**Camera quadcopter for a rental fleet**

**Who needs it and why**
- A firm rents flying cameras to small film crews, surveyors and clubs.
- Customers land hard, pack in a hurry and break things. A damaged unit must be back in service the same day.

**Product**
- A radio-controlled quadcopter with a two-axis powered camera mount.
- Volume: 3,000 a year.

**Size and mass**
- 650 mm class, measured between diagonally opposite rotor axes.
- With propellers off, it packs into a case of 780 x 450 x 380 mm inside.
- At most 2.2 kg ready to fly, with camera.

**Must work with**
- The fleet's action camera: 150 g, 123 mm long, 44 wide, 57 high, lens at one end. Two round keys on top, 9 mm across and 1.5 high.
- Three-cell lithium polymer supply, 11.1 V, to suit the firm's chargers.

**Flying and filming**
- At least 8 minutes in hover with the camera.
- Flies level with or without the camera.
- Camera looks straight down and at least 20 degrees above level. Horizon correction of at least 25 degrees each way.
- No propeller shake visible in the video.
- On a lost radio signal it returns and lands by itself.

**Hard use**
- Withstands a 5 g landing with the camera on.
- Should also survive a 30 cm drop onto a smooth hard floor.
- The camera and its mount never touch flat ground, at any angle, in a 5 g landing.
- Outdoor use with dew, wet grass and dust. No flying in rain.
- A broken propeller or complete arm is exchanged with hand tools, without soldering.

**Cost**
- Factory cost of at most USD 350, without camera, battery or transmitter.

# The design

**What the mass and the case decide**

I size the rotors and the pack at the 2.2 kg limit. Each rotor then carries 5.4 N in hover. On a 305 mm propeller the ideal power is 5.4^1.5 / √(2 × 1.2 × 0.073) = 30 W. With 45 % of the battery power reaching the air, four rotors draw 267 W, or 24 A at 11.1 V. With 2 A for the electronics, a 4,400 mAh pack used to 80 % lasts 8.1 minutes. A 254 mm propeller needs 36 W and lasts about 6.9 minutes, so it loses. At 650 mm diagonal, neighbouring axes stand 460 mm apart and the larger blades leave 155 mm between discs.

The motor is a bought 900 rpm/V outrunner. At 18 A, less 0.5 A idle, it gives 17.5 × 0.0106 = 0.185 N m. Hover at the limit needs about 0.10, and 0.12 is its continuous rating. At 7,000 rpm the shaft delivers 136 W, which should lift about 10.5 N per rotor. That is 1.9 times the weight at 2.2 kg, and I want at least 1.8 for gusts. I load the structure with 12 N per motor.

Rigid arms would make a frame about 525 mm square, too wide for the case. Detachable arms fit, but every packing would unplug four sets of leads. So each arm swings 45 degrees about a pillar 53 mm from the centre and lies fore and aft. Folded, the craft is 689 mm long, 374 wide over the skids and 333 high.

**Arms that fold and still hold**

Two 1.5 mm plates, 22 mm apart, sandwich the arms. Saddles above and below each tube carry lugs 0.6 mm high, which click into square holes for flight or transport. I expect about 20 N at the motor to push an arm over without a tool. That is an estimate to test, and on the lugs alone a sideways knock of that size would also fold an arm. In flight that brings the craft down, so a thumb screw locks each arm. It goes in from below, 18.5 mm from the pivot, through both plates and the arm's root clamp, into a nut glued on the upper plate. A knock of 40 N at the motor puts 40 × 272 / 18.5 = 590 N on it, or 65 MPa where it bears on the two plates, with no help from the lugs. The plates' spokes are 34 mm wide to take the screws, which may raise the force that the lugs need.

For packing the screws come out, and go back into their own holes once the arms are folded. A nylon patch on the thread is there to stop a screw shaking loose, which is to be tested. A forgotten screw leaves only the lugs, so the pilot checks all four before take-off.

The cost aim decides the frame material. Carbon laminate would be several times as stiff, but there are sixteen large and small plates and eight tubes in each craft, so I use phenolic laminate. The arm tube is 18 mm outside and 16 inside. The 12 N design load acts 236 mm beyond the saddle's peg hole: 12 × 236 = 2,830 N mm on a net section modulus of about 175 mm³, or 16 MPa. At the hole's edge it is up to 48 MPa, still to be set against the laminate's fatigue strength. Stiffness is the price: with a modulus of 7 GPa the motor rises about 4 mm.

Nylon tubes line both ends where pillars pass through. The motor mount's socket is slit, so two screws draw it onto the tube.

**Keeping the shake out and the ground away**

Bolting the camera to the hub would be lighter, but it would pass every propeller pulse to the picture. Instead, two 12 mm rails hang in rubber inserts below the hub. They carry the camera in front, the battery behind, and two arches with skids.

On a smooth floor each foot carries a quarter of the weight. I expect 1.99 kg, so 4.9 N acts 143.5 mm outside the rail and puts 700 N mm per g into the arch's crown. Its section is 6 mm deep and 14 wide, cored from both sides to a 3 mm web, with a modulus of 82 mm³. The stress is 8.5 MPa per g and 42 MPa at 5 g. I estimate 3 mm of sink per g. A 30 cm drop then peaks near 15 g and 130 MPa, more than moist glass-filled nylon will bear.

**Two axes from one servo drive**

Hanging the cradle directly on a servo would save gears, but landing loads would enter the servo's output. I hang each axis on 6 mm axles in flanged ball bearings and drive it through a 30-tooth pinion and a 40-tooth gear. Tilt runs from 30 degrees up to 90 down and uses 160 of the servo's 180 degrees. A 2:1 pair would need 220 degrees even for the brief's range.

The axis gets 0.35 × 4/3 × 0.95 = 0.44 N m stalled, and about 0.15 continuous. The camera's centre lies about 8 mm from the tilt axis, which takes 0.012 N m. The tilt servo, 26 g and 85 mm off the roll axis, takes 0.022. Even five times these loads stays well under stall. Each gear's teeth are 0.07 mm thin, so the camera has about 0.5 degrees of play.

The camera sits between two rubber saddles. The clamp plate above them is drawn down 1 mm until it meets four rods, so the rods set the grip and the customer's wrist does not.

**Balance**

With the pack in its normal place I expect the centre of mass 8 mm forward, a moment of 1.99 × 8 = 15.9 kg mm. The carrier slides 28 mm aft on the rails and the pack another 18 under its straps: 0.37 × 28 + 0.335 × 18 = 16.4. With the camera off, the pack moves about 50 mm forward, within the 60 available once the rear strap is moved.

**Making 3,000 a year**

The plates are routed flat, and their windows have corner radii of at least 1.2 mm. The camera mount is built from such plates on one repeated corner block, which saves several moulds. Repeated shapes such as motor mounts, at 12,000 a year, repay moulding in glass-filled nylon. They get drafted walls and slides for side openings. Tubes are sawn, and those of the arms are also drilled. Axles, hubs, lock screws and propeller adapters are turned aluminium. The canopy is moulded ASA for sunlight. Motors, servos, bearings, spacers, radio and satellite module are bought.

**Leads, building and repair**

Two power wires and a three-core signal lead run inside each arm, past the pivot on the side that opens. Servo leads hang to the mount with slack. The pack feeds a T plug, an 80 A fuse and four branches. Full throttle takes 74 A, and the plug is rated for 60 A, with 80 only in bursts. The motors bear full throttle only in bursts too. At their continuous 12 A each, with 2 A for the electronics, the pack gives 4 × 12 + 2 = 50 A, so the plug can stay if the flight controller limits the bursts, which isn't set yet. Its warmth after a full-throttle climb is to be tested, as 74 A is close to 80.

Each arm is built complete with motor and speed controller. Arms drop onto the lower plate's pillars, the controller tray follows, and the upper plate closes the hub. The lock screws go in from below. Landing gear, camera mount and battery carrier come next, then electronics, canopy and propellers.

To change an arm, the shop lifts the canopy, unplugs the leads that cross the upper plate, peels the receiver and the regulator off it, removes its twelve screws and the four lock screws, and parts the arm's two plugs. All four motors and controllers are alike. Crossing two motor plugs reverses a rotor, so one spare arm serves every corner, once it has the propeller adapter with the right hand of thread.

**Against the brief**

- 650 mm class: met, 650.
- Case: met, 689 x 374 x 333 mm in 780 x 450 x 380.
- Mass, 2.2 kg: I expect 1.99 kg. To be weighed.
- Camera and 11.1 V supply: met for the three cells and the camera's 44 x 57 mm section. One key stands in a 9.4 mm hole, but its place along the camera is assumed and must be asked of the firm.
- Hover, 8 minutes: 8.1 calculated at the mass limit, on an assumed 45 %. To be tested: above 26.4 A the pack must grow.
- Level with and without camera: with it, 16.4 against 15.9 kg mm is too close on an expected balance; after weighing, the rails may have to be longer. Without it, 50 mm of 60. To be tested.
- Camera angles: met, 90 down, 30 up (20 needed) and 30 each way in roll (25 needed).
- No visible shake: to be tested. The soft frame and the gear play are the risks. If they show, the gears need a spring and the rails softer rubber.
- Return on lost signal: satellite receiver, compass and barometer are fitted. To be tested.
- 5 g landing: 42 MPa in the arch by calculation, against 80. Rails and camera mount are still to be worked out. To be tested.
- 30 cm drop: missed. About 10 cm, near 80 MPa, is the sensible limit. Before release the arches must be redesigned to take 30 cm within that stress, at some cost in mass. A wider crown alone would also stiffen the landing: if the crown gives all the sink, it needs (130 / 80)² = 2.6 times the width, and the peak rises to about 24 g. So the depth of crown and legs, their sink and their mass have to be worked out together. The model still has the old arches.
- Ground clearance: met by calculation, about 50 mm at the worst angle and 35 in a 5 g landing.
- Dew and dust: motors, servos and speed controllers have no real seals. The boards need a coating and the servos seals before release. To be tested.
- Repair without soldering: met, for propellers and complete arms.
- Same-day repair: not shown. An arm change, with its threadlocker's cure, has to be timed.
- USD 350: not costed. The parts and labour must be priced before release. Phenolic laminate, flat plates and the repeated corner block serve it.

design.py (build123d, millimetres) builds the pieces and their assembly, and ends with product, the parts list, where each made piece names the folder of its shop programs. Its other words: bodies: what moves as one, the first standing still; joins: how the copies of a body hold; joints: a tree, each at 0 in the pose drawn; couples: gears, screws, belts and cables; cables: drawn only; order: each copy with the way it comes from, and how far; show: about six seconds of the product at work; yearly: how many are made in a year; spec: the ratings, loads, sizes and flows of such a product; drives: what moves each axis; tools: tool points with their payload; balances: it walks, flies, swims or balances. Part 1 of 4:

FILE: design.py
"""Quadcopter with a two-axis servo camera mount. The nose points to -y, the left side to +x."""

import functools
import math

from build123d import *


DRAFT = 0.6  # of moulded walls
CLEAR_M3, CLEAR_M25, CLEAR_TAPPING, PILOT = 3.2, 2.7, 2.4, 1.7
WINDOW_R = 1.5  # inside corners of routed plates

# Arms: x runs outward along an arm from the hub's centre, z up from the tube's axis
DIAGONAL, ARM_Z = 650, 252
MOTOR_AT = DIAGONAL / 2
ARM_ANGLES = (-45, -135, 135, 45)  # front left, front right, rear right, rear left
BLADE_ANGLES = (138, 58, -18, 80)
SPIN = (-1, 1, -1, 1)  # seen from above: clockwise, anticlockwise
ARM_D, ARM_BORE, ARM_FROM, ARM_TO = 18, 16, 48.5, 245
PIVOT_AT, LOCK_AT, SOCKET_PIN_AT = 53, 89, 221
FOLDS = (-45, 45, -45, 45)  # for transport each arm swings about its pivot, to lie fore and aft
STIFFENER_D, STIFFENER_BORE, STIFFENER_SHORT, STIFFENER_LONG = 15.9, 13.5, 20, 40
STIFFENER_HOLE = 6  # wide of the pillar, which the tube's own holes locate
PILLAR_D, PILLAR_HOLE = 5, 5.1
ARM_PILLAR_L, SOCKET_PILLAR_L = 20, 23  # each shorter than the clamp that it pins, so that its screws squeeze the tube
LARGE_WASHER = (9, 3.2, 0.8)  # ISO 7093, M3
FILM, GLUE_LINE = 0.2, 0.06  # yellow heading sleeves; play of a glued seat
ARM_SLEEVE = (104, 215)

# Hub
GAP, PLATE_T = 22, 1.5
LOWER_Z, UPPER_Z = ARM_Z - GAP / 2 - PLATE_T, ARM_Z + GAP / 2
HUB_X, LOWER_Y, UPPER_Y = 79, 91, 82.5  # half sizes
CORNER = ((HUB_X, 58), (63, 76), (43, LOWER_Y))
WINDOW_OUT, LOWER_RING, UPPER_RING, UPPER_OPENING = 70, 44, 50.5, 45
SPOKE, ARM_SPOKE = 8, 34  # an arm's spoke also carries its lock screw
CENTRE_WINDOW, SEGMENT_Y, SEGMENT_R = (38, 30), 24, 37
LUG, LUG_HOLE, LUG_H, LUG_RAMP = (9.6, 9.9), 10, 0.6, 40  # a detent: the plates spring over its ramps when the arm is pushed aside
LOCK_PEG, LOCK_PEG_HOLE = 2.4, 2.5
SIDE_PILLAR, END_PILLAR = (74, 53), (25.5, 75.5)
BRACE_WALL, BRACE_BOSS, SIDE_BAR, SIDE_RAIL, GROMMET_EYE = 1.6, 8, 7, 2.2, 11.4
END_WEB, END_EDGE, END_RIB, END_EYE_CUT = 72.5, 81, 15, 1.8
ROOT_FROM, ROOT_TO, ROOT_W, WING_FROM, WING_W = ARM_FROM, 74, 22, 58, 34
LOCK_SCREW_AT, LOCK_SCREW_HEAD, LOCK_NUT = (66, 13.1), (9, 6), (5.5, 2.4)  # in the middle of a root clamp's cored wing
LOCK_SCREW_L, LOCK_THREAD = GAP + 2 * PLATE_T + LOCK_NUT[1], 3
LOCK_L, LOCK_W, LOCK_FOOT, CLAMP_SPLIT = 13, 16, 5.5, 0.3
TRAY_R, TRAY_POST_AT, TRAY_POST, TRAY_WINDOW, TRAY_SEGMENT = 37, 41, 10, (35, 26), (20, 31)
TRAY_Z = LOWER_Z + PLATE_T + TRAY_POST

# Canopy
CANOPY_X, CANOPY_Y, CANOPY_H, CANOPY_WALL, CANOPY_Z = 94, 110, 50, 1.1, 267
CANOPY_PLAN, CANOPY_CROWN = 2.8, 2.4  # fullness in plan and in section: 2 is an ellipse
SPINE_R, SPINE_H = 5, 2.2
PAD, PAD_Y, PAD_H = (32, 28), 6, 53  # seat of the satellite module
PEG_AT, PEG_D, PEG_RIB, BARB, BARB_W, PAD_HOLE = (73.5, 22), 3.3, 7, 0.6, 1.3, 11  # the pegs snap into grommets
RUBBER_GROMMET_HOLE = 5  # hole in the panel
RUBBER_GROMMET_T = 1.5  # panel thickness
RUBBER_GROMMET_BORE = 3  # bore, for the canopy's peg
RUBBER_GROMMET_OD = 8  # flange diameter
RUBBER_GROMMET_F = 1.5  # flange thickness, each side
RUBBER_GROMMET_H = 4.5  # height over all
RUBBER_GROMMET_SKIN = 0  # skin that closes the bore at the outer face, 0 if open

# Motor mount
SOCKET_FROM, COLLAR_TO, SOCKET_TO, COLLAR, SOCKET, SOCKET_BORE = 216, 226, 247, 24, 22, 18.1
BAY_W, BAY_FLOOR, BAY_TOP, BAY_WALL, BAY_PARTING, SHOULDER_FROM = 33, -6.5, 3.5, 1.5, -1, 236
SLIT_TO, SLIT_W = 235, 1.2  # parts the socket into two jaws
PLATFORM_D, BUMPER_TO, BUMPER_W, LEAD_NOTCH = 45.6, 360, 26, 11
LEAD_WINDOW = (12, 7.6, 2)  # passes a speed controller's XT30 and signal plug into the tube
COVER_FROM, COVER_TO, COVER_SKIRT, COVER_TOP, COVER_WALL = 247.5, 301.5, 8, 12, 1.3
COVER_SCREWS, COVER_SCREW_Z, LEG_L, LEG_IN, LEG_OUT = (255, 288), 0.5, 4.5, 9.8, 14.8
LOUVRES, LOUVRE_PITCH, LOUVRE, FLOOR_LOUVRE_L = 7, 6.2, (3.2, 19), 17.5
LOUVRE_XS = [(COVER_FROM + COVER_TO) / 2 + (k - (LOUVRES - 1) / 2) * LOUVRE_PITCH for k in range(LOUVRES)]
MOTOR_PLATE_D, MOTOR_PLATE_T, MOTOR_PLATE_RIM, MOTOR_PLATE_EYE = 45, 1.5, 19.4, 8
ESC_AT, ESC, TAPE_T, BOARD_T = 275, (50, 21.6), 1, 1.6
ESC_Z = BAY_FLOOR + BAY_WALL + TAPE_T
POWER_PADS, POWER_HOLE, PHASE_PADS, PHASE_HOLE, SIGNAL_PAD = ((-22, 7.5), (-22, 2)), 1.7, ((15.5, 7), (15.5, 0), (15.5, -7)), 1.6, (-22.5, -5)
ESC_TAPE_AT, ESC_TAPE, ESC_PLAY = 268, (18, 19), 0.2  # under the board's cool end only

# Motor and propeller: z from the motor's foot
MOTOR_Z = BAY_TOP + MOTOR_PLATE_T
MOTOR_HOLES = ((8, 0), (0, 9.5), (-8, 0), (0, -9.5))  # the standard 16 x 19 foot, M3
BELL_D, BELL_FROM, BELL_TO, FOOT_D, FOOT_T = 33, 4.5, 28.5, 30, 4
STATOR_D, STATOR_FROM, STATOR_TO, STATOR_BORE, TEETH, POLES = 26.4, 9, 21, 10.4, 12, 14
SHAFT_D, SHAFT_FLAT, SHAFT_TO, MOTOR_BEARING, MOTOR_BEARINGS_AT = 3.17, 1.3, 38, (8, 4), (1.5, 18)
ADAPTER_D, ADAPTER_H, STUD_D, STUD_L, THREAD_L, ADAPTER_DEPTH, ADAPTER_DRILL = 14, 5.5, 6, 17, 10, 10, 10.6
PROP_R, PROP_PITCH, PROP_HUB_D, PROP_HUB_H, PROP_BORE, PROP_EDGE = 152.4, 114.3, 17, 7.4, 6.1, 0.8  # 12 x 4.5 inch
BLADE = (  # radius, width ahead of and behind the blade's axis, thickness
    (5, 5, 5, 3.8), (12, 5.5, 6, 3.8), (20, 7, 8, 3.4), (30, 9, 11.5, 3), (42, 11, 15, 2.7), (56, 12, 17.5, 2.4), (72, 12.2, 17.8, 2.2),
    (88, 11.8, 16.5, 2), (104, 11, 14.4, 1.8), (120, 9.6, 11.8, 1.6), (134, 8, 9, 1.4), (144, 6.2, 6.6, 1.2), (150, 3.8, 4, 1.1), (PROP_R, 1.4, 1.6, 1))
BLADE_CONE = 0.02  # the blades rise toward their tips
WASHER_T, NUT_D, NUT_H, NUT_THREAD, NUT_DRILL, TOMMY_D, TOMMY_Z = 1.6, 12.5, 15.5, 9.5, 11, 2, 12
PROP_Z = BELL_TO + ADAPTER_H
NUT_Z = PROP_Z + PROP_HUB_H + WASHER_T

# Rails and landing gear
RAIL_X, RAIL_Z, RAIL_D, RAIL_BORE, RAIL_L, RAIL_SLEEVE = 35.5, 222, 12, 10, 312, (-134, -105)
HANGER_Y, HANGER_D, HANGER_BORE, HANGER_T, HANGER_TOP, HANGER_SCREWS, HANGER_PILOT = 85.5, 27, 22, 6, 23, 16.5, 8.6
INSERT_D, INSERT_FLANGE, RUBBER_GRIP = 28, 4, 0.6  # grip: on the diameter, all faces together
CAP_D, CAP_H, CAP_STEM = 14.5, 4.5, 9
ARCH_Y, ARCH_TOP, ARCH_T, FOOT_W = 66, 230, 14, 11  # an arch is deepest, fore and aft, at its top
ARCH_FLANGE, ARCH_CHORD, LEG_FLANGE, ARCH_WEB = 2.5, 3.5, 1.8, 1.8  # over and under a leg's window; below its knee
CROWN_TOP, CROWN_DEPTH, CROWN_R, CROWN_GROOVE = 216, 6, 640, (1.8, 3)  # the cambered bar between the seats; its grooves' width, and the web between them
ARCH_INNER, ARCH_OUTER = (-6, 33, 181.5), (-60, 22, 244)  # centre and radius of a leg's two curves
ARCH_SHOULDER, ARCH_SLOPE, ARCH_KNEE, WEB_TO = 56, 36, (123, 173), 58
RAIL_LIP, SKID_LIP, SEAT_BACK = 0.45, 0.3, 2  # how far the lip of a C-seat reaches over its tube; a skid has two lips, a rail one
RAIL_GRIP, SKID_GRIP = 0.2, 0.3  # how far the tube keeps the jaws sprung
JAW_X, TOOTH_TIP, TOOTH_SLOPE = 31.5, (22.5, 219.5), 40  # a ramp on the crown leads each rail under its jaw
SKID_X, SKID_D, SKID_BORE, SKID_L, SKID_BACK, FOOT_R, FOOT_LIP = 179, 10, 8, 375, 178, 7.5, 4.5
SKID_SLEEVE, SKID_BAND, BUMPER_AT, BUMPER = (-196, -138), (-127, -98), -114, (16, 14, 24)

# V hangers, which carry the camera mount in front and the battery behind
MOUNT_YS, CARRIER_YS = (-98, -147), (103, 123)  # the battery's carrier slides 5 forward and 28 aft, to balance the craft
V_T, V_RING, V_BORE, V_LEG, V_FOOT, V_DROP, V_BAR, V_SCREWS, V_PILOT = 7, 19.5, 15, 7.5, 15, 35, 4.4, 18, 8.2
BUSH_D, BUSH_FLANGE, BUSH_SEAT, BUSH_BORE, BUSH_RIBS, BUSH_RIB, BUSH_GRIP = 17.5, 1.2, 0.1, 12.5, 6, 1, 0.2  # only its ribs press on the rail
SHELF_T, SHELF_W = 2, 48
SHELF_Z = RAIL_Z - V_DROP - SHELF_T
BATTERY, BATTERY_Y, BATTERY_PAD_T = (44, 135, 27), 174, 4  # it also slides under its straps, 18 aft, or 60 forward with the rear strap moved to the front
BATTERY_TRAY, BATTERY_TRAY_W, BATTERY_PAD, PAD_WELL, STRAP_W, STRAP_T = (73, 203), 50, (76, 200), 6, 16, 1
NOTCH_YS, TRAY_LIGHTENING = (86, 138, 190), (26, 16)  # in the tray's edges, for the straps
STRAP_YS = NOTCH_YS[1:]

# Camera mount
THICK, THIN = 3, 2  # its plates
BLOCK, BLOCK_L, BLOCK_WIDE, BLOCK_NEAR = 8, 24, 16, 8  # corner blocks and the spacing of their two pairs of holes
TOP_PLATE, POST_X, POST_FRONT, POST_BACK, POST_BOTTOM, GUSSET = (-153, -70), 17.5, -102, -70, 98, (-140, 176, 158)
BULKHEAD_Y, ROLL_Z, TOP_BLOCK_Y, POST_BLOCK_Z, POST_TIE, LEAD_WINDOW_Y = -93, 115, -128, 146, (-76, 172), -120
TENON_Z, TENON_L, MORTISE = 119, 16, (3.2, 21.4)  # carry the camera's moment from the bulkhead into the post
TILT_Y, TILT_Z, YOKE_X, YOKE_Y, YOKE_H = -214, 125, 72, -145.5, 26
OUTRIGGER_YS, OUTRIGGER_Z, OUTRIGGER_L = (-201, -178), 107, 25
CRADLE_X, CRADLE_Y, CRADLE_W, CRADLE_Z, ROD_X, ROD_PITCH = 57, -203, 32, 85, 44, 14
ROD_L = 60  # 1 short of the clamp plate: its screws draw it down until it seats on the rods, which sets the grip on the camera
CLAMP_X, CLAMP_W, CLAMP_BLOCK, BLOCK_SCREWS, BLOCK_PILOT = 48, 36, (8, 31, 13), 25, 7
SADDLE, SADDLE_T, SADDLE_SQUEEZE, SADDLE_STUDS, SADDLE_STUD = (46, 30, 7), 2.3, 0.3, ((8, 0), (-8, 0)), 4
CAMERA_W, CAMERA_H, CAMERA_R, LENS_Y, LENS_D, CAMERA_BACK = 44, 57, 8, -279, 31, -156
KEY_YS, KEY_D, KEY_H, KEY_STRIP = (-232, -196), 9, 1.5, (3.5, 0.4)  # on the camera's top; the rear key stands in the upper saddle
CAMERA_Z = CRADLE_Z + THIN + SADDLE_T - SADDLE_SQUEEZE + CAMERA_H / 2
CLAMP_Z = CAMERA_Z + CAMERA_H / 2 + SADDLE_T - SADDLE_SQUEEZE

# Both servo drives: z from the face that carries the servo toward the gears, x from the joint's axis toward the servo
MODULE, GEAR_TEETH, PINION_TEETH, BACKLASH = 0.8, 40, 30, 0.07
CENTRES = MODULE * (GEAR_TEETH + PINION_TEETH) / 2
RATIO = GEAR_TEETH / PINION_TEETH
FACE_FROM, FACE_TO, HUB_D = 7.5, 11.5, 8.6
SERVO, SERVO_AXIS, SERVO_EARS, SERVO_EAR_T, SERVO_HOLES, SERVO_DOWN, SERVO_UP = (40, 16), 8, 56, 2.5, 49, 22.5, 3.5
SPLINE_D, SPLINE_TEETH, SPLINE_FROM, SPLINE_TO, PINION_WEB = 5.9, 25, 5, 8.5, 1.2  # the standard 25-tooth servo spline
AXLE_D, AXLE_PLAY, AXLE_FLAT, BEARING_D, BEARING_W, BEARING_FLANGE = 6, 0.01, 2.4, 10, 3, (11.2, 0.6)  # MF106 bearings
HUB_FROM, HUB_TO = THICK - BEARING_FLANGE[1], YOKE_X + THICK - CRADLE_X - THIN
GEAR_SEAT, GEAR_PRESS, GEAR_TO, GEAR_BOSS, HUB_BORE, HUB_COLLAR = 9, 0.08, 13.5, 13, 6.02, 12  # a gear is pressed onto a knurled metal hub
COLLAR_FROM = FLAT_FROM = THICK + 0.5
HUB_SCREW_AT = (COLLAR_FROM + FACE_FROM) / 2  # where the axle is solid
TUBE_D, FLANGE_D, FLANGE_T, FLANGE_BOLTS, SPIGOT_D, SPIGOT_L, SHOULDER = 13, 23, 3, 9, 8, 2, 0.5
YOKE_BACK = YOKE_Y + THICK - BULKHEAD_Y
TUBE_FROM, TUBE_TO = YOKE_BACK + FLANGE_T + SHOULDER + BEARING_FLANGE[1], HUB_FROM - BEARING_FLANGE[1] - 0.1  # short of the rear bearing's flange
AXLE_THREAD, AXLE_DRILL, SLEEVE_BORE, PIN_HEAD, KNOB = 6, 8, 6.1, (8, 1.5), (11, 7, 6)  # knob: diameter, length, neck

# Electronics
STRIP, STRIP_X = (11.5, 29), 23.5
FC_BOARD, FC_SCREWS, FC_H, FC_SHOULDER, FC_CROWN = (64, 44), (29, 19), 13.5, 12, 44
LAMP_AT, LAMP_HOLE = (0, -8), 7  # shines down through the plates' middle windows
BUZZER_AT, SOUND_HOLE_AT, SOUND_HOLE = (12, -9.5), (12, -11.5), 3
BANK_X, BANK_ROWS, PIN_PITCH = 27, 4, 2.54  # two banks at each end, with a rib between them
BANK_Y = (BANK_ROWS + 1) * PIN_PITCH / 2
ROW_YS = [row * PIN_PITCH for row in range(-BANK_ROWS, BANK_ROWS + 1) if row]
SOCKET_XS, SOCKET_Y, SOCKET_PITCH, SOCKET_ENDS, SOCKET_W, SOCKET_H = (-13, 0, 13), -17.5, 2, 3.9, 4.5, 6  # the sockets are JST PH
COMPASS_POLES, SENSOR_POLES, SOCKET_FLOOR, SENSOR_PLUG_H, SOCKET_PIN, SOCKET_PIN_OFF = 3, 4, 2, 6.85, (0.5, 0.5, 3.4), 0.55
SOCKET_POLES = (COMPASS_POLES, SENSOR_POLES, SENSOR_POLES)
IMU_BOARD, IMU_SCREWS, IMU_H, IMU_SOCKET_Y, BAROMETER_AT, BREATHER = (30, 26), (12, 10), 13.5, -8.5, (-6.6, 8.6), 1.5
CASE_WALL, CASE_ROOM, CASE_BOARD_Z, CASE_WELL = 1.3, 0.5, 4.2, 2.6
FC_Z = TRAY_Z + PLATE_T + TAPE_T
IMU_Y, IMU_Z = 6, FC_Z + FC_H + TAPE_T
RECEIVER, RECEIVER_Y, REGULATOR, REGULATOR_Y = (40, 24, 12), 68, (36, 18, 9), -72
GPS_CASE, GPS_PATCH = (34, 30, 6.5), (32, 28, 4)
T_PLUG_AT, T_PLUG, POWER_PLUG = (10, 24, 184), (13, 16, 8), (20, 10.2, 5.2)  # the power plugs are XT30
POWER_PLUG_AT, POWER_PLUG_SLOPE, POWER_PITCH = (10.4, 8, 238.5), 50, 5  # in the lower plate's middle window, within a finger's reach
MOTOR_PLUG, MOTOR_PLUG_AT, MOTOR_PLUG_YS = (3.6, 16), (318, -2.6), (4.4, 0, -4.4)  # under the motor's plate
SPLICES, SPLICE = {"red": (18, -53, 157), "black": (8, -53, 157)}, (9, 22)  # where the branches leave the heat-shrink
SMALL_FUSE_AT, SMALL_FUSE = (14, -67, 176), (3.2, 10)
BALANCE_AT, BALANCE_PLUG = (25, -20, 146), (11, 4, 6)
SHUTTER_AT, SHUTTER_PLUG = (65, -126, 136), (6, 5, 20)
TIES = ((-22, -88, 252), (-6, -96, 243), (23, -88, 251))  # bundle the leads at the hub's nose, between the folded arms
CABLE_TIE_BUNDLE = 4.5  # diameter of the bundle that it is drawn round
CABLE_TIE_W = 2.5  # strap width
CABLE_TIE_T = 1  # strap thickness
CABLE_TIE_HEAD_L = 5  # head length, along the strap
CABLE_TIE_HEAD_W = 4.7  # width over all, across the head or its screw eye
CABLE_TIE_HEAD_H = 3.6  # head height, outward from the bundle
CABLE_TIE_HOLE = 0  # screw hole in the eye, 0 without one
CABLE_TIE_EYE_T = 0  # thickness of the eye, 0 without one

LOW = (Align.CENTER, Align.CENTER, Align.MIN)
HIGH = (Align.CENTER, Align.CENTER, Align.MAX)


def four(x, y):
    return [(x, y), (-x, y), (-x, -y), (x, -y)]


def polar(radius, angle):
    return radius * math.cos(math.radians(angle)), radius * math.sin(math.radians(angle))


def lean(height):
    return height * math.tan(math.radians(DRAFT))


def rise(sketch, z0, z1, taper=DRAFT, mode=Mode.ADD):
    """Feature: a sketch on Plane.XY, extruded from z0 to z1 and narrowing on the way."""
    for outline in sketch.faces():
        with BuildPart(mode=Mode.PRIVATE) as prism:
            extrude(outline, abs(z1 - z0), dir=(0, 0, 1))
            if taper:
                draft([face for face in prism.faces() if abs(face.normal_at().Z) < 0.01], Plane.XY, taper)
        solid = prism.part if z1 > z0 else prism.part.mirror(Plane.XY)
        add(solid.moved(Location((0, 0, z0))), mode=mode)


def both_ways(sketch, height, at=0):
    """Feature: a sketch extruded to both sides of the parting, with draft."""
    rise(sketch, at, at + height / 2)
    rise(sketch, at, at - height / 2)


def post(d, z0, z1, mode=Mode.ADD):
    """Feature: a cylinder from z0 to z1 at the current locations."""
    with Locations((0, 0, min(z0, z1))):
        Cylinder(d / 2, abs(z1 - z0), align=LOW, mode=mode)


def bore(d, z0, z1):
    post(d, z0, z1, Mode.SUBTRACT)


def boss(d, z0, z1, mode=Mode.ADD):
    """Feature: a round boss of diameter d at z0, narrowing toward z1."""
    radii = (d / 2, d / 2 - lean(abs(z1 - z0)))
    with Locations((0, 0, min(z0, z1))):
        Cone(*(radii if z1 > z0 else radii[::-1]), abs(z1 - z0), align=LOW, mode=mode)


def lead_in(d, z, inward, size=0.3):
    """Feature: a chamfer at a bore's mouth."""
    with Locations(Location((0, 0, z), (90 - 90 * inward, 0, 0))):
        Cone(d / 2 + size, d / 2 - 0.1, size + 0.1, align=LOW, mode=Mode.SUBTRACT)


def turned(points):
    """Feature: a profile of (radius, z) revolved about z."""
    with BuildSketch(Plane.XZ, mode=Mode.PRIVATE) as profile:
        Polygon(*points, align=None)
    revolve(profile.sketch, Axis.Z)


def oblong(w, h, r=0, at=(0, 0)):
    with BuildSketch() as sketch:
        with Locations(at):
            RectangleRounded(w, h, r) if r else Rectangle(w, h)
    return sketch.sketch


def rounded(points, r=0):
    with BuildSketch() as sketch:
        Polygon(*points, align=None)
        if r:
            fillet(sketch.vertices(), r)
    return sketch.sketch


def holes(d, places):
    """Sketch feature: round holes."""
    with Locations(*places):
        Circle(d / 2, mode=Mode.SUBTRACT)


def slab(sketch, t):
    with BuildPart() as plate:
        extrude(sketch, t, dir=(0, 0, 1))
    return plate.part


def tube(d, inside, length, cross_holes=()):
    """A tube along z from 0; cross_holes: the diameter and place of each hole that passes through it along x."""
    with BuildPart() as part:
        post(d, 0, length)
        bore(inside, 0, length)
        for hole, z in cross_holes:
            with Locations(Location((0, 0, z), (0, 90, 0))):
                bore(hole, -d, d)
    return part.part


# ---------------------------------------------------------------- hub

def ring_windows(inner):
    with BuildSketch() as windows:
        Circle(WINDOW_OUT)
        Circle(inner, mode=Mode.SUBTRACT)
        for angle, width in ((0, SPOKE), (90, SPOKE), (45, ARM_SPOKE), (135, ARM_SPOKE)):
            Rectangle(3 * WINDOW_OUT, width, rotation=angle, mode=Mode.SUBTRACT)
        fillet(windows.vertices(), WINDOW_R)
    return windows.sketch


def centre_windows(size, chord, radius):
    with BuildSketch() as windows:
        Circle(radius)
        Rectangle(3 * radius, 2 * chord, mode=Mode.SUBTRACT)
        fillet(windows.vertices(), WINDOW_R)
        RectangleRounded(*size, 2.5)
    return windows.sketch


PIVOTS = [polar(PIVOT_AT, a) for a in ARM_ANGLES]
PILLARS = four(*SIDE_PILLAR) + four(*END_PILLAR)
TRAY_POSTS = [polar(TRAY_POST_AT, a) for a in ARM_ANGLES]
HANGER_HOLES = [(x + dx, y) for x, y in four(RAIL_X, HANGER_Y) for dx in (-HANGER_SCREWS / 2, HANGER_SCREWS / 2)]
LOCK_SCREWS = four(*[(LOCK_SCREW_AT[0] + way * LOCK_SCREW_AT[1]) * math.sqrt(0.5) for way in (1, -1)])  # on the side away from the fold, clear of rails and arches


def hub_plate(half_length, ring):
    with BuildSketch() as plate:
        with BuildLine():
            Polyline(CORNER[0], (HUB_X, 0), (0, 0), (0, LOWER_Y), CORNER[2])
            ThreePointArc(*CORNER)
        make_face()
        mirror(about=Plane.YZ)
        mirror(about=Plane.XZ)
        Rectangle(3 * HUB_X, 2 * half_length, mode=Mode.INTERSECT)
        fillet(plate.vertices(), 4)
        add(ring_windows(ring), mode=Mode.SUBTRACT)
        with PolarLocations(LOCK_AT, 4, 45):  # lock the arms for flight
            RectangleRounded(LUG_HOLE, LUG_HOLE, 1.2, mode=Mode.SUBTRACT)
        with Locations(*four(PIVOTS[3][0], PIVOTS[3][1] + LOCK_AT - PIVOT_AT)):  # and for transport
            RectangleRounded(LUG_HOLE, LUG_HOLE, 1.2, mode=Mode.SUBTRACT)
        holes(CLEAR_M3, PIVOTS + PILLARS + LOCK_SCREWS)
    return plate.sketch


def make_lower_plate():
    with BuildSketch() as plate:
        add(hub_plate(LOWER_Y, LOWER_RING))
        add(centre_windows(CENTRE_WINDOW, SEGMENT_Y, SEGMENT_R), mode=Mode.SUBTRACT)
        holes(CLEAR_M3, TRAY_POSTS)
        holes(CLEAR_TAPPING, HANGER_HOLES)
    return slab(plate.sketch, PLATE_T)


def make_upper_plate():
    with BuildSketch() as plate:
        add(hub_plate(UPPER_Y, UPPER_RING))
        Circle(UPPER_OPENING, mode=Mode.SUBTRACT)
        holes(RUBBER_GROMMET_HOLE, four(*PEG_AT))
    return slab(plate.sketch, PLATE_T)


def make_controller_tray():
    with BuildSketch() as tray:
        Circle(TRAY_R)
        for angle in (45, 135):
            SlotCenterToCenter(2 * TRAY_POST_AT, 7, rotation=angle)
        fillet([v for v in tray.vertices() if abs(math.hypot(v.X, v.Y) - TRAY_R) < 0.01 and abs(v.Y) > 1], 2)
        add(centre_windows(TRAY_WINDOW, *TRAY_SEGMENT), mode=Mode.SUBTRACT)
        holes(CLEAR_M3, TRAY_POSTS)
    return slab(tray.sketch, PLATE_T)


def brace_eyes(x, y):
    """Feature: an eye for a pillar at each end of a brace, which lies along y."""
    with Locations((x, y), (x, -y)):
        for way in (1, -1):
            boss(BRACE_BOSS, 0, way * GAP / 2)
        for way in (1, -1):
            boss(PILLAR_HOLE + 2 * lean(GAP / 2), way * GAP / 2, 0, Mode.SUBTRACT)


def brace_bays(face, depth, reach, rail):
    """The two openings that go into a brace's outer face, on both sides of its middle rib."""
    with BuildPart() as bays:
        with BuildSketch(Plane.YZ.offset(face)):
            with GridLocations(reach + BRACE_WALL / 2, 1, 2, 1):
                RectangleRounded(reach - BRACE_WALL / 2, GAP - 2 * rail, 1)
        extrude(amount=-depth, taper=DRAFT)
    return bays.part


SIDE_BAYS = (PEG_AT[0] + GROMMET_EYE / 2, GROMMET_EYE, SIDE_PILLAR[1] - BRACE_BOSS / 2 - 0.2, SIDE_RAIL)
END_BAYS = (END_EDGE, END_EDGE - END_WEB - BRACE_WALL / 2, END_RIB - BRACE_WALL / 2, BRACE_WALL)


def make_side_brace():
    """An open frame between the plates."""
    x, y = SIDE_PILLAR
    with BuildPart() as frame:
        both_ways(oblong(SIDE_BAR, 2 * y, at=(x, 0)), GAP)
        with Locations(PEG_AT, (PEG_AT[0], -PEG_AT[1])):  # its rails pass round the canopy's grommets
            for way in (1, -1):
                boss(GROMMET_EYE, 0, way * GAP / 2)
            bore(RUBBER_GROMMET_OD + 0.3, -GAP, GAP)
        add(brace_bays(*SIDE_BAYS), mode=Mode.SUBTRACT)
        brace_eyes(x, y)
    return frame.part


def make_end_brace():
    """A pocketed wall between the plates. Its eyes are open at the ends, where an arm lies when it is folded."""
    y, x = END_PILLAR
    back, knee = END_WEB - BRACE_WALL / 2, y - 1.6 * (x - END_WEB)
    with BuildPart() as wall:
        both_ways(oblong(BRACE_WALL, 2 * knee + 0.6, at=(END_WEB, 0)), GAP)
        for side in (1, -1):
            with BuildSketch(mode=Mode.PRIVATE) as wing:
                with Locations(((END_WEB + x) / 2, side * (knee + y) / 2)):
                    Rectangle(math.hypot(x - END_WEB, y - knee), BRACE_WALL - 0.1, rotation=side * math.degrees(math.atan2(y - knee, x - END_WEB)))
            both_ways(wing.sketch, GAP)
        both_ways(oblong(END_EDGE - back, 2 * END_RIB + BRACE_WALL, at=((END_EDGE + back) / 2, 0)), GAP)
        add(brace_bays(*END_BAYS), mode=Mode.SUBTRACT)
        brace_eyes(x, y)
        with BuildPart(mode=Mode.INTERSECT):
            both_ways(oblong(3 * UPPER_Y, 2 * (y + END_EYE_CUT)), 2 * GAP)
    return wall.part


def make_root_clamp():
    """Half of the block round an arm's inner end; the split lies toward z = 0."""
    with BuildPart() as half:
        rise(oblong(ROOT_TO - ROOT_FROM, ROOT_W, at=((ROOT_FROM + ROOT_TO) / 2, 0)), CLAMP_SPLIT, GAP / 2)
        rise(oblong(ROOT_TO - WING_FROM, WING_W, at=((WING_FROM + ROOT_TO) / 2, 0)), CLAMP_SPLIT, GAP / 2)
        for side in (1, -1):  # the wings are cored from the split, the thick corners from the back
            rise(oblong(ROOT_TO - WING_FROM - 3.2, 4.6, 1, ((WING_FROM + ROOT_TO) / 2, side * (WING_W / 2 - 3.9))), CLAMP_SPLIT, GAP / 2 - 1.6, mode=Mode.SUBTRACT)
            rise(oblong(ROOT_TO - ROOT_FROM - 3.2, 2.2, 0.6, ((ROOT_FROM + ROOT_TO) / 2, side * 7.9)), GAP / 2, GAP / 2 - 2.8, 2, Mode.SUBTRACT)
        with Locations(Plane.YZ):
            bore(ARM_D, 0, ARM_TO)
        with Locations((PIVOT_AT, 0)):
            bore(PILLAR_HOLE, 0, GAP)
        with Locations(LOCK_SCREW_AT, (LOCK_SCREW_AT[0], -LOCK_SCREW_AT[1])):  # one of the two takes the lock screw
            bore(CLEAR_M3, 0, GAP)
    return half.part


def make_lock_screw():
    """A thumb screw that passes both plates and a root clamp from below, so that the arm can't swing. z = 0 under its head."""
    d, high = LOCK_SCREW_HEAD
    with BuildPart() as screw:
        turned([(0, -high), (d / 2 - 0.5, -high), (d / 2, 0.5 - high), (d / 2, 0), (1.5, 0), (1.5, LOCK_SCREW_L - 0.3), (1.2, LOCK_SCREW_L), (0, LOCK_SCREW_L)])
    return screw.part


def make_lock_clamp():
    """A saddle, pegged and glued above or below an arm, whose lug clicks into a square hole of a plate."""
    foot, top = LUG[1] / 2, LUG[1] / 2 - LUG_H / math.tan(math.radians(LUG_RAMP))
    with BuildPart() as saddle:
        rise(oblong(LOCK_L, LOCK_W, at=(LOCK_AT, 0)), LOCK_FOOT, GAP / 2)
        loft([Pos(0, 0, GAP / 2 + z) * oblong(LUG[0] - z / 3, 2 * half, 1.3, (LOCK_AT, 0)) for z, half in ((0, foot), (LUG_H, top))], ruled=True)
        with Locations(Plane.YZ):
            bore(ARM_D + GLUE_LINE, 0, ARM_TO)
        with Locations((LOCK_AT, 0)):
            post(LOCK_PEG, ARM_BORE / 2 + 0.2, GAP / 2)
            with Locations((0, 0, ARM_BORE / 2 - 0.1)):
                Cone(LOCK_PEG / 2 - 0.3, LOCK_PEG / 2, 0.3, align=LOW)
    return saddle.part


ARM_HOLES_ACROSS = ((PILLAR_HOLE, PIVOT_AT - ARM_FROM), (LOCK_PEG_HOLE, LOCK_AT - ARM_FROM), (PILLAR_HOLE, SOCKET_PIN_AT - ARM_FROM))
SHORT_HOLE, LONG_HOLE = (STIFFENER_HOLE, PIVOT_AT - ARM_FROM), (STIFFENER_HOLE, STIFFENER_LONG - ARM_TO + SOCKET_PIN_AT)


def make_arm_tube():
    return tube(ARM_D, ARM_BORE, ARM_TO - ARM_FROM, ARM_HOLES_ACROSS)


def make_short_stiffener():
    """Both stiffeners are glued in flush with the tube's ends, with a loose setting pin through the cross holes."""
    return tube(STIFFENER_D, STIFFENER_BORE, STIFFENER_SHORT, [SHORT_HOLE])


def make_long_stiffener():
    return tube(STIFFENER_D, STIFFENER_BORE, STIFFENER_LONG, [LONG_HOLE])


def sleeve(d, span):
    return tube(d + 2 * FILM, d + 0.04, span[1] - span[0])


# ---------------------------------------------------------------- canopy

def crown(turn):
    """Share of the rim's size and of the height, at an angle from the rim (0) to the top (90)."""
    c, s = polar(1, turn)
    radius = (c ** CANOPY_CROWN + s ** CANOPY_CROWN) ** (-1 / CANOPY_CROWN)
    return radius * c * (1 - 0.015 * radius * s), radius * s


@functools.cache
def dome(inset=0.0):
    """The canopy's smooth body, or the room that lies inset within it."""
    sections = []
    for turn in range(0, 85, 6):
        size, height = crown(turn)
        ring = []
        for k in range(32):
            c, s = polar(1, 11.25 * k)
            radius = size * (abs(c) ** CANOPY_PLAN + abs(s) ** CANOPY_PLAN) ** (-1 / CANOPY_PLAN)
            ring.append((radius * c * (CANOPY_X - inset), radius * s * (CANOPY_Y - inset), height * (CANOPY_H - inset)))
        sections.append(Wire([Edge.make_spline(ring, periodic=True, parameters=list(range(33)))]))
    return Solid.make_loft(sections)


@functools.cache
def spine(inset=0.0):
    """The bead that runs over the canopy from nose to tail."""
    sunk = SPINE_R - SPINE_H
    front = [(-crown(turn)[0] * (CANOPY_Y - sunk), crown(turn)[1] * (CANOPY_H - sunk)) for turn in range(0, 90, 10)]
    points = [(front[0][0] - 0.2, -6), *front, (0, front[-1][1] + 0.3)]
    with BuildPart() as bead:
        with BuildLine(Plane.YZ) as path:
            Spline(*points, *[(-y, z) for y, z in points[-2::-1]])
        with BuildSketch(Plane(path.line @ 0, x_dir=(0, 1, 0.0), z_dir=(0, 0, 1))):
            Circle(SPINE_R - inset)
        sweep()
        split(bisect_by=Plane.XY)
    return bead.part


def canopy_body(inset=0.0):
    with BuildPart() as body:
        add(dome(inset))
        add(spine(inset))
        rise(oblong(PAD[0] - 2 * inset + 1, PAD[1] - 2 * inset + 1, 4 - inset, (0, PAD_Y)), PAD_H - 10, PAD_H - inset, 3)
    return body.part


PEG_SHOULDER = UPPER_Z + PLATE_T + RUBBER_GROMMET_F - CANOPY_Z
BARB_Z = PEG_SHOULDER - RUBBER_GROMMET_H - BARB  # its crest


def make_canopy():
    shoulder, tip, flank = PEG_SHOULDER, BARB_Z - 2.8, PEG_AT[0] + PEG_D / 2
    with BuildPart() as pegs:  # cross-ribbed pegs for the grommets
        for at in four(*PEG_AT):
            rise(oblong(PEG_RIB + 1, BARB_W + 1, at=at), CANOPY_H - 10, shoulder)
            rise(oblong(1.7, PEG_RIB + 1, at=at), CANOPY_H - 10, shoulder)
            with Locations(at):
                boss(PEG_D + 2 * lean(CANOPY_H - 10 - shoulder), CANOPY_H - 10, shoulder)
        add(dome(CANOPY_WALL / 2) + Box(2 * CANOPY_X, 2 * CANOPY_Y, 10, align=HIGH, mode=Mode.PRIVATE), mode=Mode.INTERSECT)
        with Locations(*four(*PEG_AT)):
            post(PEG_D, tip + 1.2, shoulder)
            with Locations((0, 0, tip)):
                Cone(PEG_D / 2 - 0.6, PEG_D / 2, 1.2, align=LOW)
        with BuildSketch(Plane.XZ.offset(PEG_AT[1]), Plane.XZ.offset(-PEG_AT[1])):  # barbs: 20 degrees going in, 45 coming out
            Polygon((flank - 0.4, BARB_Z + BARB + 0.4), (flank - 0.4, tip + 0.1), (flank + BARB, BARB_Z), align=None)
            mirror(about=Plane.YZ)
        extrude(amount=BARB_W / 2, both=True)
    with BuildPart() as canopy:
        add(canopy_body())
        add(canopy_body(CANOPY_WALL), mode=Mode.SUBTRACT)
        add(pegs.part)
        with Locations((0, PAD_Y)):
            bore(PAD_HOLE, PAD_H - 3, PAD_H)  # passes the module's plug
    return canopy.part


# ---------------------------------------------------------------- motor mount

def octagon(x, across):
    """The socket's section, with draft above and below the parting."""
    half, flat = across / 2, across * 0.25
    side = [(flat, -half), (half - 0.1, -flat), (half, BAY_PARTING), (half - 0.2, flat), (flat, half)]
    with BuildSketch(Plane.YZ.offset(x)) as section:
        Polygon(*side, *[(-y, z) for y, z in side[::-1]], align=None)
    return section.sketch


def bay(inset=0.0):
    """Plan of the controller's bay and the motor's platform."""
    with BuildSketch() as plan:
        start = ARM_TO + (0.5 + inset if inset else 0)
        add(oblong(MOTOR_AT - start, BAY_W - 2 * inset, 3 + inset, ((MOTOR_AT + start) / 2, 0)))
        with Locations((MOTOR_AT, 0)):
            Circle(PLATFORM_D / 2 - inset)
        fillet([v for v in plan.vertices() if COVER_TO < v.X < MOTOR_AT], 6 + inset)
    return plan.sketch


PLATE_SCREWS = [polar(MOTOR_PLATE_RIM, a) for a in (60, 180, 300)]


def lead_window():
    with BuildPart() as window:
        extrude(Plane.YZ.offset(ARM_TO) * oblong(*LEAD_WINDOW), SOCKET_TO + 0.5 - ARM_TO)
    return window.part


def socket_slit():
    """Through both sides of the socket. At 0.35 N m its screws draw the jaws onto the tube with 580 N, which is 13 MPa under their washers."""
    mouth = SLIT_W / 2 + lean(SLIT_TO - SOCKET_FROM)
    with BuildPart() as slit:
        with BuildSketch(Plane.XZ) as section:
            with Locations((0, BAY_PARTING)):
                Polygon((SOCKET_FROM, mouth), (SOCKET_FROM, -mouth), (SLIT_TO, -SLIT_W / 2), (SLIT_TO, SLIT_W / 2), align=None)
            fillet(section.vertices().group_by(Axis.X)[-1], 0.5)
        extrude(amount=COLLAR / 2 + 1, both=True)
    return slit.part


def make_motor_mount():
    floor = BAY_FLOOR + BAY_WALL
    with BuildPart() as mount:
        rise(bay(), BAY_PARTING, BAY_TOP)
        rise(bay(), BAY_PARTING, BAY_FLOOR)
        shoulders = [(SHOULDER_FROM, SOCKET / 2 - 0.6), (ARM_TO + 2, BAY_W / 2 - 0.3)]  # lead the side walls' load into the socket
        for side in (1, -1):
            rise(rounded([(x, side * y) for x, y in (*shoulders, (ARM_TO + 2, SOCKET / 2 - 1.5))]), BAY_PARTING, BAY_TOP)
        loft([octagon(SOCKET_FROM, COLLAR), octagon(COLLAR_TO, COLLAR), octagon(COLLAR_TO + 1.5, SOCKET), octagon(SOCKET_TO, SOCKET)], ruled=True)
        with BuildSketch(Plane.XZ):  # the socket's end leans away from the cover
            Polygon((SOCKET_TO, BAY_TOP), (SOCKET_TO + 1, BAY_TOP), (SOCKET_TO + 1, COLLAR / 2), (SOCKET_TO - 0.3, COLLAR / 2), align=None)
        extrude(amount=SOCKET, both=True, mode=Mode.SUBTRACT)
        with BuildSketch(Plane.XY.offset(BAY_PARTING)):  # bumper beyond the leads
            add(oblong(BUMPER_TO - MOTOR_AT, BUMPER_W, 2, ((BUMPER_TO + MOTOR_AT) / 2, 0)))
            add(oblong(5, BUMPER_W - 8, 1.5, (BUMPER_TO - 6, 0)), mode=Mode.SUBTRACT)
        extrude(amount=-2)
        rise(bay(BAY_WALL), BAY_TOP, floor, mode=Mode.SUBTRACT)
        for x in COVER_SCREWS:  # stepped ledges carry and centre the board, under the cover's legs
            for side in (1, -1):
                for inner, top in ((LEG_IN, ESC_Z), (ESC[1] / 2 + ESC_PLAY, ESC_Z + BOARD_T - ESC_PLAY)):
                    rise(oblong(1.4, BAY_W / 2 - 0.5 - inner, at=(x, side * (BAY_W / 2 - 0.5 + inner) / 2)), floor, top, 0)
        with BuildSketch(Plane.XY.offset(floor)):  # let air out past the bridges, and water
            with Locations(*[(x, 0) for x in LOUVRE_XS if abs(x - ESC_TAPE_AT) > (ESC_TAPE[0] + LOUVRE[0]) / 2]):
                RectangleRounded(LOUVRE[0], FLOOR_LOUVRE_L, 1)
        extrude(amount=-BAY_WALL, mode=Mode.SUBTRACT)
        with Locations((MOTOR_AT, 0)), Locations(*PLATE_SCREWS):
            boss(5.4, BAY_PARTING, BAY_TOP)
            boss(5.4, BAY_PARTING, BAY_FLOOR - 2)
            bore(PILOT, BAY_FLOOR - 2, BAY_TOP)
        rise(oblong(8, LEAD_NOTCH, at=(MOTOR_AT + PLATFORM_D / 2, 0)), BAY_TOP, BAY_PARTING + 1, 3, Mode.SUBTRACT)
        with Locations(Plane.YZ):
            bore(SOCKET_BORE, SOCKET_FROM, ARM_TO)
            with Locations((0, 0, SOCKET_FROM)):
                Cone(SOCKET_BORE / 2 + 0.5, SOCKET_BORE / 2, 0.5, align=LOW, mode=Mode.SUBTRACT)
        add(lead_window(), mode=Mode.SUBTRACT)
        add(socket_slit(), mode=Mode.SUBTRACT)
        with Locations((SOCKET_PIN_AT, 0)):
            bore(PILLAR_HOLE, -COLLAR, COLLAR)
        with Locations(*[Location((x, 0, COVER_SCREW_Z), (90, 0, 0)) for x in COVER_SCREWS]):
            bore(CLEAR_TAPPING, -BAY_W, BAY_W)
    return mount.part


def cover_body(inset=0.0):
    length, at = COVER_TO - COVER_FROM - 2 * inset, ((COVER_FROM + COVER_TO) / 2, 0)
    width = BAY_W - 0.6 - 2 * inset
    levels = ((BAY_TOP, 0, 0), (COVER_SKIRT - 0.4 * inset, 0.3, 0.3), (COVER_TOP - inset, 7 - 1.2 * inset, 8 - 1.2 * inset))
    with BuildPart() as body:
        loft([Pos(0, 0, z) * oblong(length - dx, width - dy, 3 - inset, at) for z, dx, dy in levels], ruled=True)
    return body.part


def cover_gaps():
    """Air gaps under the rim, at the sides and toward the motor."""
    with BuildPart() as gaps:
        rise(oblong(22, BAY_W + 8, at=(sum(COVER_SCREWS) / 2, 0)), BAY_TOP, BAY_TOP + 2.8, 20)
        rise(oblong(8, 22, at=(COVER_TO, 0)), BAY_TOP, BAY_TOP + 2.8, 20)
    return gaps.part


def make_vent_cover():
    with BuildPart() as legs:  # reach down inside the bay, for the side screws, and keep the board on its ledges
        for x in COVER_SCREWS:
            for side in (1, -1):
                rise(oblong(LEG_L, LEG_OUT - LEG_IN, at=(x, side * (LEG_IN + LEG_OUT) / 2)), COVER_TOP, ESC_Z + BOARD_T + ESC_PLAY)
                rise(oblong(LEG_L - 0.2, 3, at=(x, side * LEG_OUT)), COVER_TOP, BAY_TOP)
        with BuildPart(mode=Mode.PRIVATE) as room:
            add(cover_body(COVER_WALL / 2))
            with Locations((ESC_AT, 0, BAY_TOP)):
                Box(ESC[0], BAY_W, 20, align=HIGH)
        add(room.part, mode=Mode.INTERSECT)
    with BuildPart() as cover:
        add(cover_body())
        add(cover_body(COVER_WALL), mode=Mode.SUBTRACT)
        add(legs.part)
        with BuildSketch(Plane.XY.offset(COVER_TOP)):
            with Locations(*[(x, 0) for x in LOUVRE_XS]):
                RectangleRounded(*LOUVRE, 1)
        extrude(amount=-COVER_WALL, mode=Mode.SUBTRACT)
        add(cover_gaps(), mode=Mode.SUBTRACT)
        with Locations(*[Location((x, 0, COVER_SCREW_Z), (90, 0, 0)) for x in COVER_SCREWS]):
            bore(PILOT, -BAY_W, BAY_W)
    return cover.part


def make_motor_plate():
    with BuildSketch() as plate:
        Circle(MOTOR_PLATE_D / 2)
        Circle(MOTOR_PLATE_EYE / 2, mode=Mode.SUBTRACT)
        holes(CLEAR_M3, MOTOR_HOLES)
        with PolarLocations(MOTOR_PLATE_RIM, 6):
            Circle(CLEAR_TAPPING / 2, mode=Mode.SUBTRACT)
    return slab(plate.sketch, MOTOR_PLATE_T)


def make_speed_controller():
    with BuildSketch() as board:
        add(oblong(*ESC, 1))
        holes(POWER_HOLE, POWER_PADS)
        holes(PHASE_HOLE, PHASE_PADS)
    return slab(board.sketch, BOARD_T)


# ---------------------------------------------------------------- motor (bought) and propeller

def make_motor_base():
    with BuildPart() as base:
        with BuildSketch():
            Circle(FOOT_D / 2)
            with PolarLocations(FOOT_D / 2 - 5.5, 4, 45):
                Circle(2.4, mode=Mode.SUBTRACT)
            holes(3, MOTOR_HOLES)
        extrude(amount=FOOT_T)
        post(STATOR_BORE, 0, MOTOR_BEARINGS_AT[1] + MOTOR_BEARING[1])
        bore(6.5, 0, BELL_TO)
        bore(MOTOR_BEARING[0], 0, MOTOR_BEARINGS_AT[0] + MOTOR_BEARING[1])
        bore(MOTOR_BEARING[0], MOTOR_BEARINGS_AT[1], BELL_TO)
    return base.part


def make_motor_stator():
    with BuildPart() as stack:
        with BuildSketch(Plane.XY.offset(STATOR_FROM)):
            Circle(STATOR_D / 2)
            Circle(STATOR_D / 2 - 1, mode=Mode.SUBTRACT)
            with PolarLocations(STATOR_D / 2, TEETH, 180 / TEETH):
                Rectangle(4, 1.6, mode=Mode.SUBTRACT)
            with PolarLocations(STATOR_D / 2 - 4, TEETH):
                Rectangle(7, 1.8)
            Circle(STATOR_BORE / 2 + 1.6)
            Circle(STATOR_BORE / 2, mode=Mode.SUBTRACT)
        extrude(amount=STATOR_TO - STATOR_FROM)
    return stack.part


def make_motor_winding():
    with BuildPart() as coils:
        with PolarLocations(STATOR_D / 2 - 3.6, TEETH), Locations(Location((0, 0, (STATOR_FROM + STATOR_TO) / 2), (0, 90, 0))):
            Box(STATOR_TO - STATOR_FROM + 5, 3.6, 4.6)
            Box(STATOR_TO - STATOR_FROM, 1.8, 4.6, mode=Mode.SUBTRACT)
        with BuildSketch(Plane.XY.offset(STATOR_FROM - 3.2)):  # crossovers and star point
            Circle(STATOR_BORE / 2 + 3.6)
            Circle(STATOR_BORE / 2 + 1, mode=Mode.SUBTRACT)
        extrude(amount=1.6)
    return coils.part


def make_motor_bearing():
    return tube(MOTOR_BEARING[0], SHAFT_D + 0.04, MOTOR_BEARING[1])


def make_motor_bell():
    r, top = BELL_D / 2, BELL_TO - 2.5
    with BuildPart() as bell:
        turned([(r - 1.1, BELL_FROM), (r, BELL_FROM), (r, BELL_TO - 1), (r - 1, BELL_TO), (SHAFT_D / 2, BELL_TO), (SHAFT_D / 2, top - 3.8), (2.4, top - 3.8), (4.5, top), (r - 1.1, top)])
        with BuildSketch(Plane.XY.offset(top)) as windows:
            Circle(r - 2.8)
            Circle(ADAPTER_D / 2 + 1, mode=Mode.SUBTRACT)
            with PolarLocations(r / 2, 5):
                Rectangle(r, 3.4, mode=Mode.SUBTRACT)
            fillet(windows.vertices(), 1.6)
        extrude(amount=BELL_TO - top, mode=Mode.SUBTRACT)
        with BuildSketch(Plane.XY.offset(STATOR_FROM - 0.5)):  # magnets
            Circle(r - 1)
            Circle(STATOR_D / 2 + 0.4, mode=Mode.SUBTRACT)
            with PolarLocations(r - 2, POLES):
                Rectangle(4, 1.4, mode=Mode.SUBTRACT)
        extrude(amount=STATOR_TO - STATOR_FROM + 1)
    return bell.part


def make_motor_shaft():
    with BuildPart() as shaft:
        post(SHAFT_D, 0.2, SHAFT_TO)
        chamfer(shaft.edges().filter_by(GeomType.CIRCLE), 0.25)
        post(5.6, MOTOR_BEARINGS_AT[0] - 0.7, MOTOR_BEARINGS_AT[0] - 0.1)  # its clip
        with Locations((SHAFT_FLAT + 1, 0, BELL_TO + 0.5)):
            Box(2, SHAFT_D, ADAPTER_H - 1, align=LOW, mode=Mode.SUBTRACT)
    return shaft.part


def make_prop_adapter():
    r, stud, top = ADAPTER_D / 2, STUD_D / 2, ADAPTER_H + STUD_L
    with BuildPart() as adapter:
        turned([(0, 0), (r - 0.3, 0), (r, 0.3), (r, ADAPTER_H - 0.3), (r - 0.3, ADAPTER_H), (stud, ADAPTER_H), (stud, top - 0.7), (stud - 0.7, top), (0, top)])
        bore(SHAFT_D + 0.01, 0, ADAPTER_DEPTH)
        bore(3, 0, ADAPTER_DRILL)
        lead_in(SHAFT_D, 0, 1)
        with Locations(Location((0, 0, ADAPTER_H / 2), (0, 90, 0))):
            bore(3, -r, r)  # two opposed set screws keep it in balance
    return adapter.part


NUT_NOSE, NUT_NOSE_R = ((NUT_D / 2, 3), (3.4, NUT_H - 2.1), (0, NUT_H)), (20.4, 3.8)


def make_prop_nut():
    with BuildPart() as nut:
        with BuildSketch(Plane.XZ):
            with BuildLine():
                Polyline(NUT_NOSE[2], (0, 0), (NUT_D / 2, 0), NUT_NOSE[0])
                RadiusArc(NUT_NOSE[0], NUT_NOSE[1], -NUT_NOSE_R[0])
                RadiusArc(NUT_NOSE[1], NUT_NOSE[2], -NUT_NOSE_R[1])
            make_face()
        revolve(axis=Axis.Z)
        bore(STUD_D, 0, NUT_THREAD)
        bore(STUD_D - 1, 0, NUT_DRILL)
        with Locations(Location((0, 0, TOMMY_Z), (0, 90, 0))):
            bore(TOMMY_D, -NUT_D, NUT_D)  # for a tommy bar
    return nut.part


def make_left_hand_adapter():
    """The clockwise rotors have left-hand threads, which the blades' drag tightens."""
    return make_prop_adapter()


def make_left_hand_nut():
    return make_prop_nut()


def blade_height(radius, ahead):
    """The chord's height at a place ahead of the blade's axis: a helix that flattens into the hub."""
    slope = PROP_PITCH / (2 * math.pi) * radius / (radius ** 2 + 12 ** 2) * (1 - math.exp(-(radius / 11) ** 2))
    return PROP_HUB_H / 2 + BLADE_CONE * abs(radius) + ahead * slope


def blade_section(radius, ahead, behind, thick, hand):
    """A flat-bottomed aerofoil with a small land at each edge."""
    at = lambda share, up: Vector(radius, hand * (y := ahead - share * (ahead + behind)), blade_height(radius, y) + up)
    land, hump = PROP_EDGE / 2, thick - PROP_EDGE
    back = Edge.make_spline([at(s, land + hump * f) for s, f in ((0, 0), (0.1, 0.62), (0.33, 1), (0.66, 0.68), (1, 0))], parameters=[0, 0.14, 0.36, 0.67, 1])
    corners = [at(1, land), at(1, -land), at(0, -land), at(0, land)]
    return Wire([back, *(Edge.make_line(a, b) for a, b in zip(corners, corners[1:]))])

def propeller(hand):
    """hand: 1 turns anticlockwise, seen from above."""
    blade = Solid.make_loft([blade_section(*row, hand) for row in BLADE])
    with BuildPart() as prop:
        boss(PROP_HUB_D, PROP_HUB_H / 2, PROP_HUB_H)
        boss(PROP_HUB_D, PROP_HUB_H / 2, 0)
        with PolarLocations(0, 2):
            add(blade)
        bore(PROP_BORE, 0, PROP_HUB_H)
        with BuildSketch(mode=Mode.PRIVATE) as cores:  # the hub is cored from below
            with PolarLocations(5.9, 6, 30):
                Circle(1.1)
        rise(cores.sketch, 0, PROP_HUB_H - 2, mode=Mode.SUBTRACT)
    return prop.part


def make_anticlockwise_propeller():
    return propeller(1)


def make_clockwise_propeller():
    with BuildPart() as prop:
        mirror(propeller(1), about=Plane.XZ)
    return prop.part


# ---------------------------------------------------------------- rails and landing gear: z is fore and aft, y is up

def make_rail():
    return tube(RAIL_D, RAIL_BORE, RAIL_L)


def make_skid():
    return tube(SKID_D, SKID_BORE, SKID_L)


HANGER_H = LOWER_Z - RAIL_Z


def make_ring_hanger():
    with BuildSketch() as outline:
        Circle(HANGER_D / 2)
        x, y = polar(HANGER_D / 2, 8)
        Polygon((x, y), (HANGER_TOP / 2, HANGER_H + 0.3), (-HANGER_TOP / 2, HANGER_H + 0.3), (-x, y), align=None)
    with BuildPart() as hanger:
        both_ways(outline.sketch, HANGER_T)
        split(bisect_by=Plane.XZ.offset(-HANGER_H))
        bore(HANGER_BORE, -HANGER_T, HANGER_T)
        for way in (1, -1):
            rise(oblong(10, 3, 1, (0, HANGER_H - 3.2)), way * HANGER_T / 2, way, 2, Mode.SUBTRACT)
        with Locations(*[Location((x, HANGER_H, 0), (90, 0, 0)) for x in (-HANGER_SCREWS / 2, HANGER_SCREWS / 2)]):
            bore(PILOT, 0, HANGER_PILOT)
    return hanger.part


def spool(flange_d, flange, waist, width, inside):
    """A rubber ring that its flanges keep in an eye."""
    inner, end = inside / 2, width / 2 + flange
    half = [(waist / 2, width / 2), (flange_d / 2, width / 2), (flange_d / 2, end - flange / 4), (flange_d / 2 - flange / 4, end), (inner + 0.5, end), (inner, end - 0.5)]
    with BuildPart() as ring:
        turned(half + [(r, -z) for r, z in half[::-1]])
    return ring.part


def make_hanger_insert():
    """It holds a rail fast, and is pushed on wet with soap."""
    return spool(INSERT_D, INSERT_FLANGE, HANGER_BORE + RUBBER_GRIP / 3, HANGER_T, RAIL_D - 2 * RUBBER_GRIP / 3)


def make_v_bush():
    """It slides on a rail with about 15 N."""
    with BuildPart() as bush:
        add(spool(BUSH_D, BUSH_FLANGE, V_BORE + BUSH_SEAT, V_T, BUSH_BORE))
        with PolarLocations((RAIL_D - BUSH_GRIP + BUSH_RIB) / 2, BUSH_RIBS):
            Cylinder(BUSH_RIB / 2, V_T - BUSH_RIB)
            with Locations((0, 0, (V_T - BUSH_RIB) / 2), (0, 0, (BUSH_RIB - V_T) / 2)):
                Sphere(BUSH_RIB / 2)
    return bush.part


def make_rail_cap():
    stem = (RAIL_BORE + RUBBER_GRIP) / 2
    with BuildPart() as cap:
        turned([(0, CAP_H), (CAP_D / 2, CAP_H), (CAP_D / 2, 0), (stem, 0), (stem, 1 - CAP_STEM), (stem - 0.7, -CAP_STEM), (3, -CAP_STEM), (2.8, 1), (0, 1)])
        fillet(cap.edges().group_by(Axis.Z)[-1], 2.5)
    return cap.part


def arch_leg(outer=0.0, inner=0.0):
    """The +x leg's outline, or what lies inset from its outer and its inner side."""
    drop = math.tan(math.radians(ARCH_SLOPE))
    shoulder = ARCH_SHOULDER - outer * math.tan(math.radians(ARCH_SLOPE / 2))
    top, far, low = ARCH_TOP - outer, SKID_X + 20, FOOT_R + 4 * outer
    with BuildSketch() as leg:
        Polygon((JAW_X, low), (far, low), (far, top - (far - shoulder) * drop), (shoulder, top), (JAW_X, top), align=None)
        with Locations(Location(ARCH_OUTER[:2], 180)):
            Circle(ARCH_OUTER[2] - outer, mode=Mode.INTERSECT)
        with Locations(Location(ARCH_INNER[:2], 180)):
            Circle(ARCH_INNER[2] + inner, mode=Mode.SUBTRACT)
    return leg.sketch


def c_seat(d, reach, grip, upper_lip, lower_lip):
    """A seat for a tube, open toward -x, with a lead-in."""
    upper, lower = d / 2 - upper_lip, d / 2 - lower_lip
    throat = math.sqrt((d / 2) ** 2 - upper ** 2) + 0.5
    flare = (reach - throat) / 5
    with BuildSketch() as seat:
        Circle((d - grip) / 2)
        Polygon((0, -lower), (0, upper), (-throat, upper), (-reach, upper + flare), (-reach, -lower - flare), (-throat, -lower), align=None)
    return seat.sketch
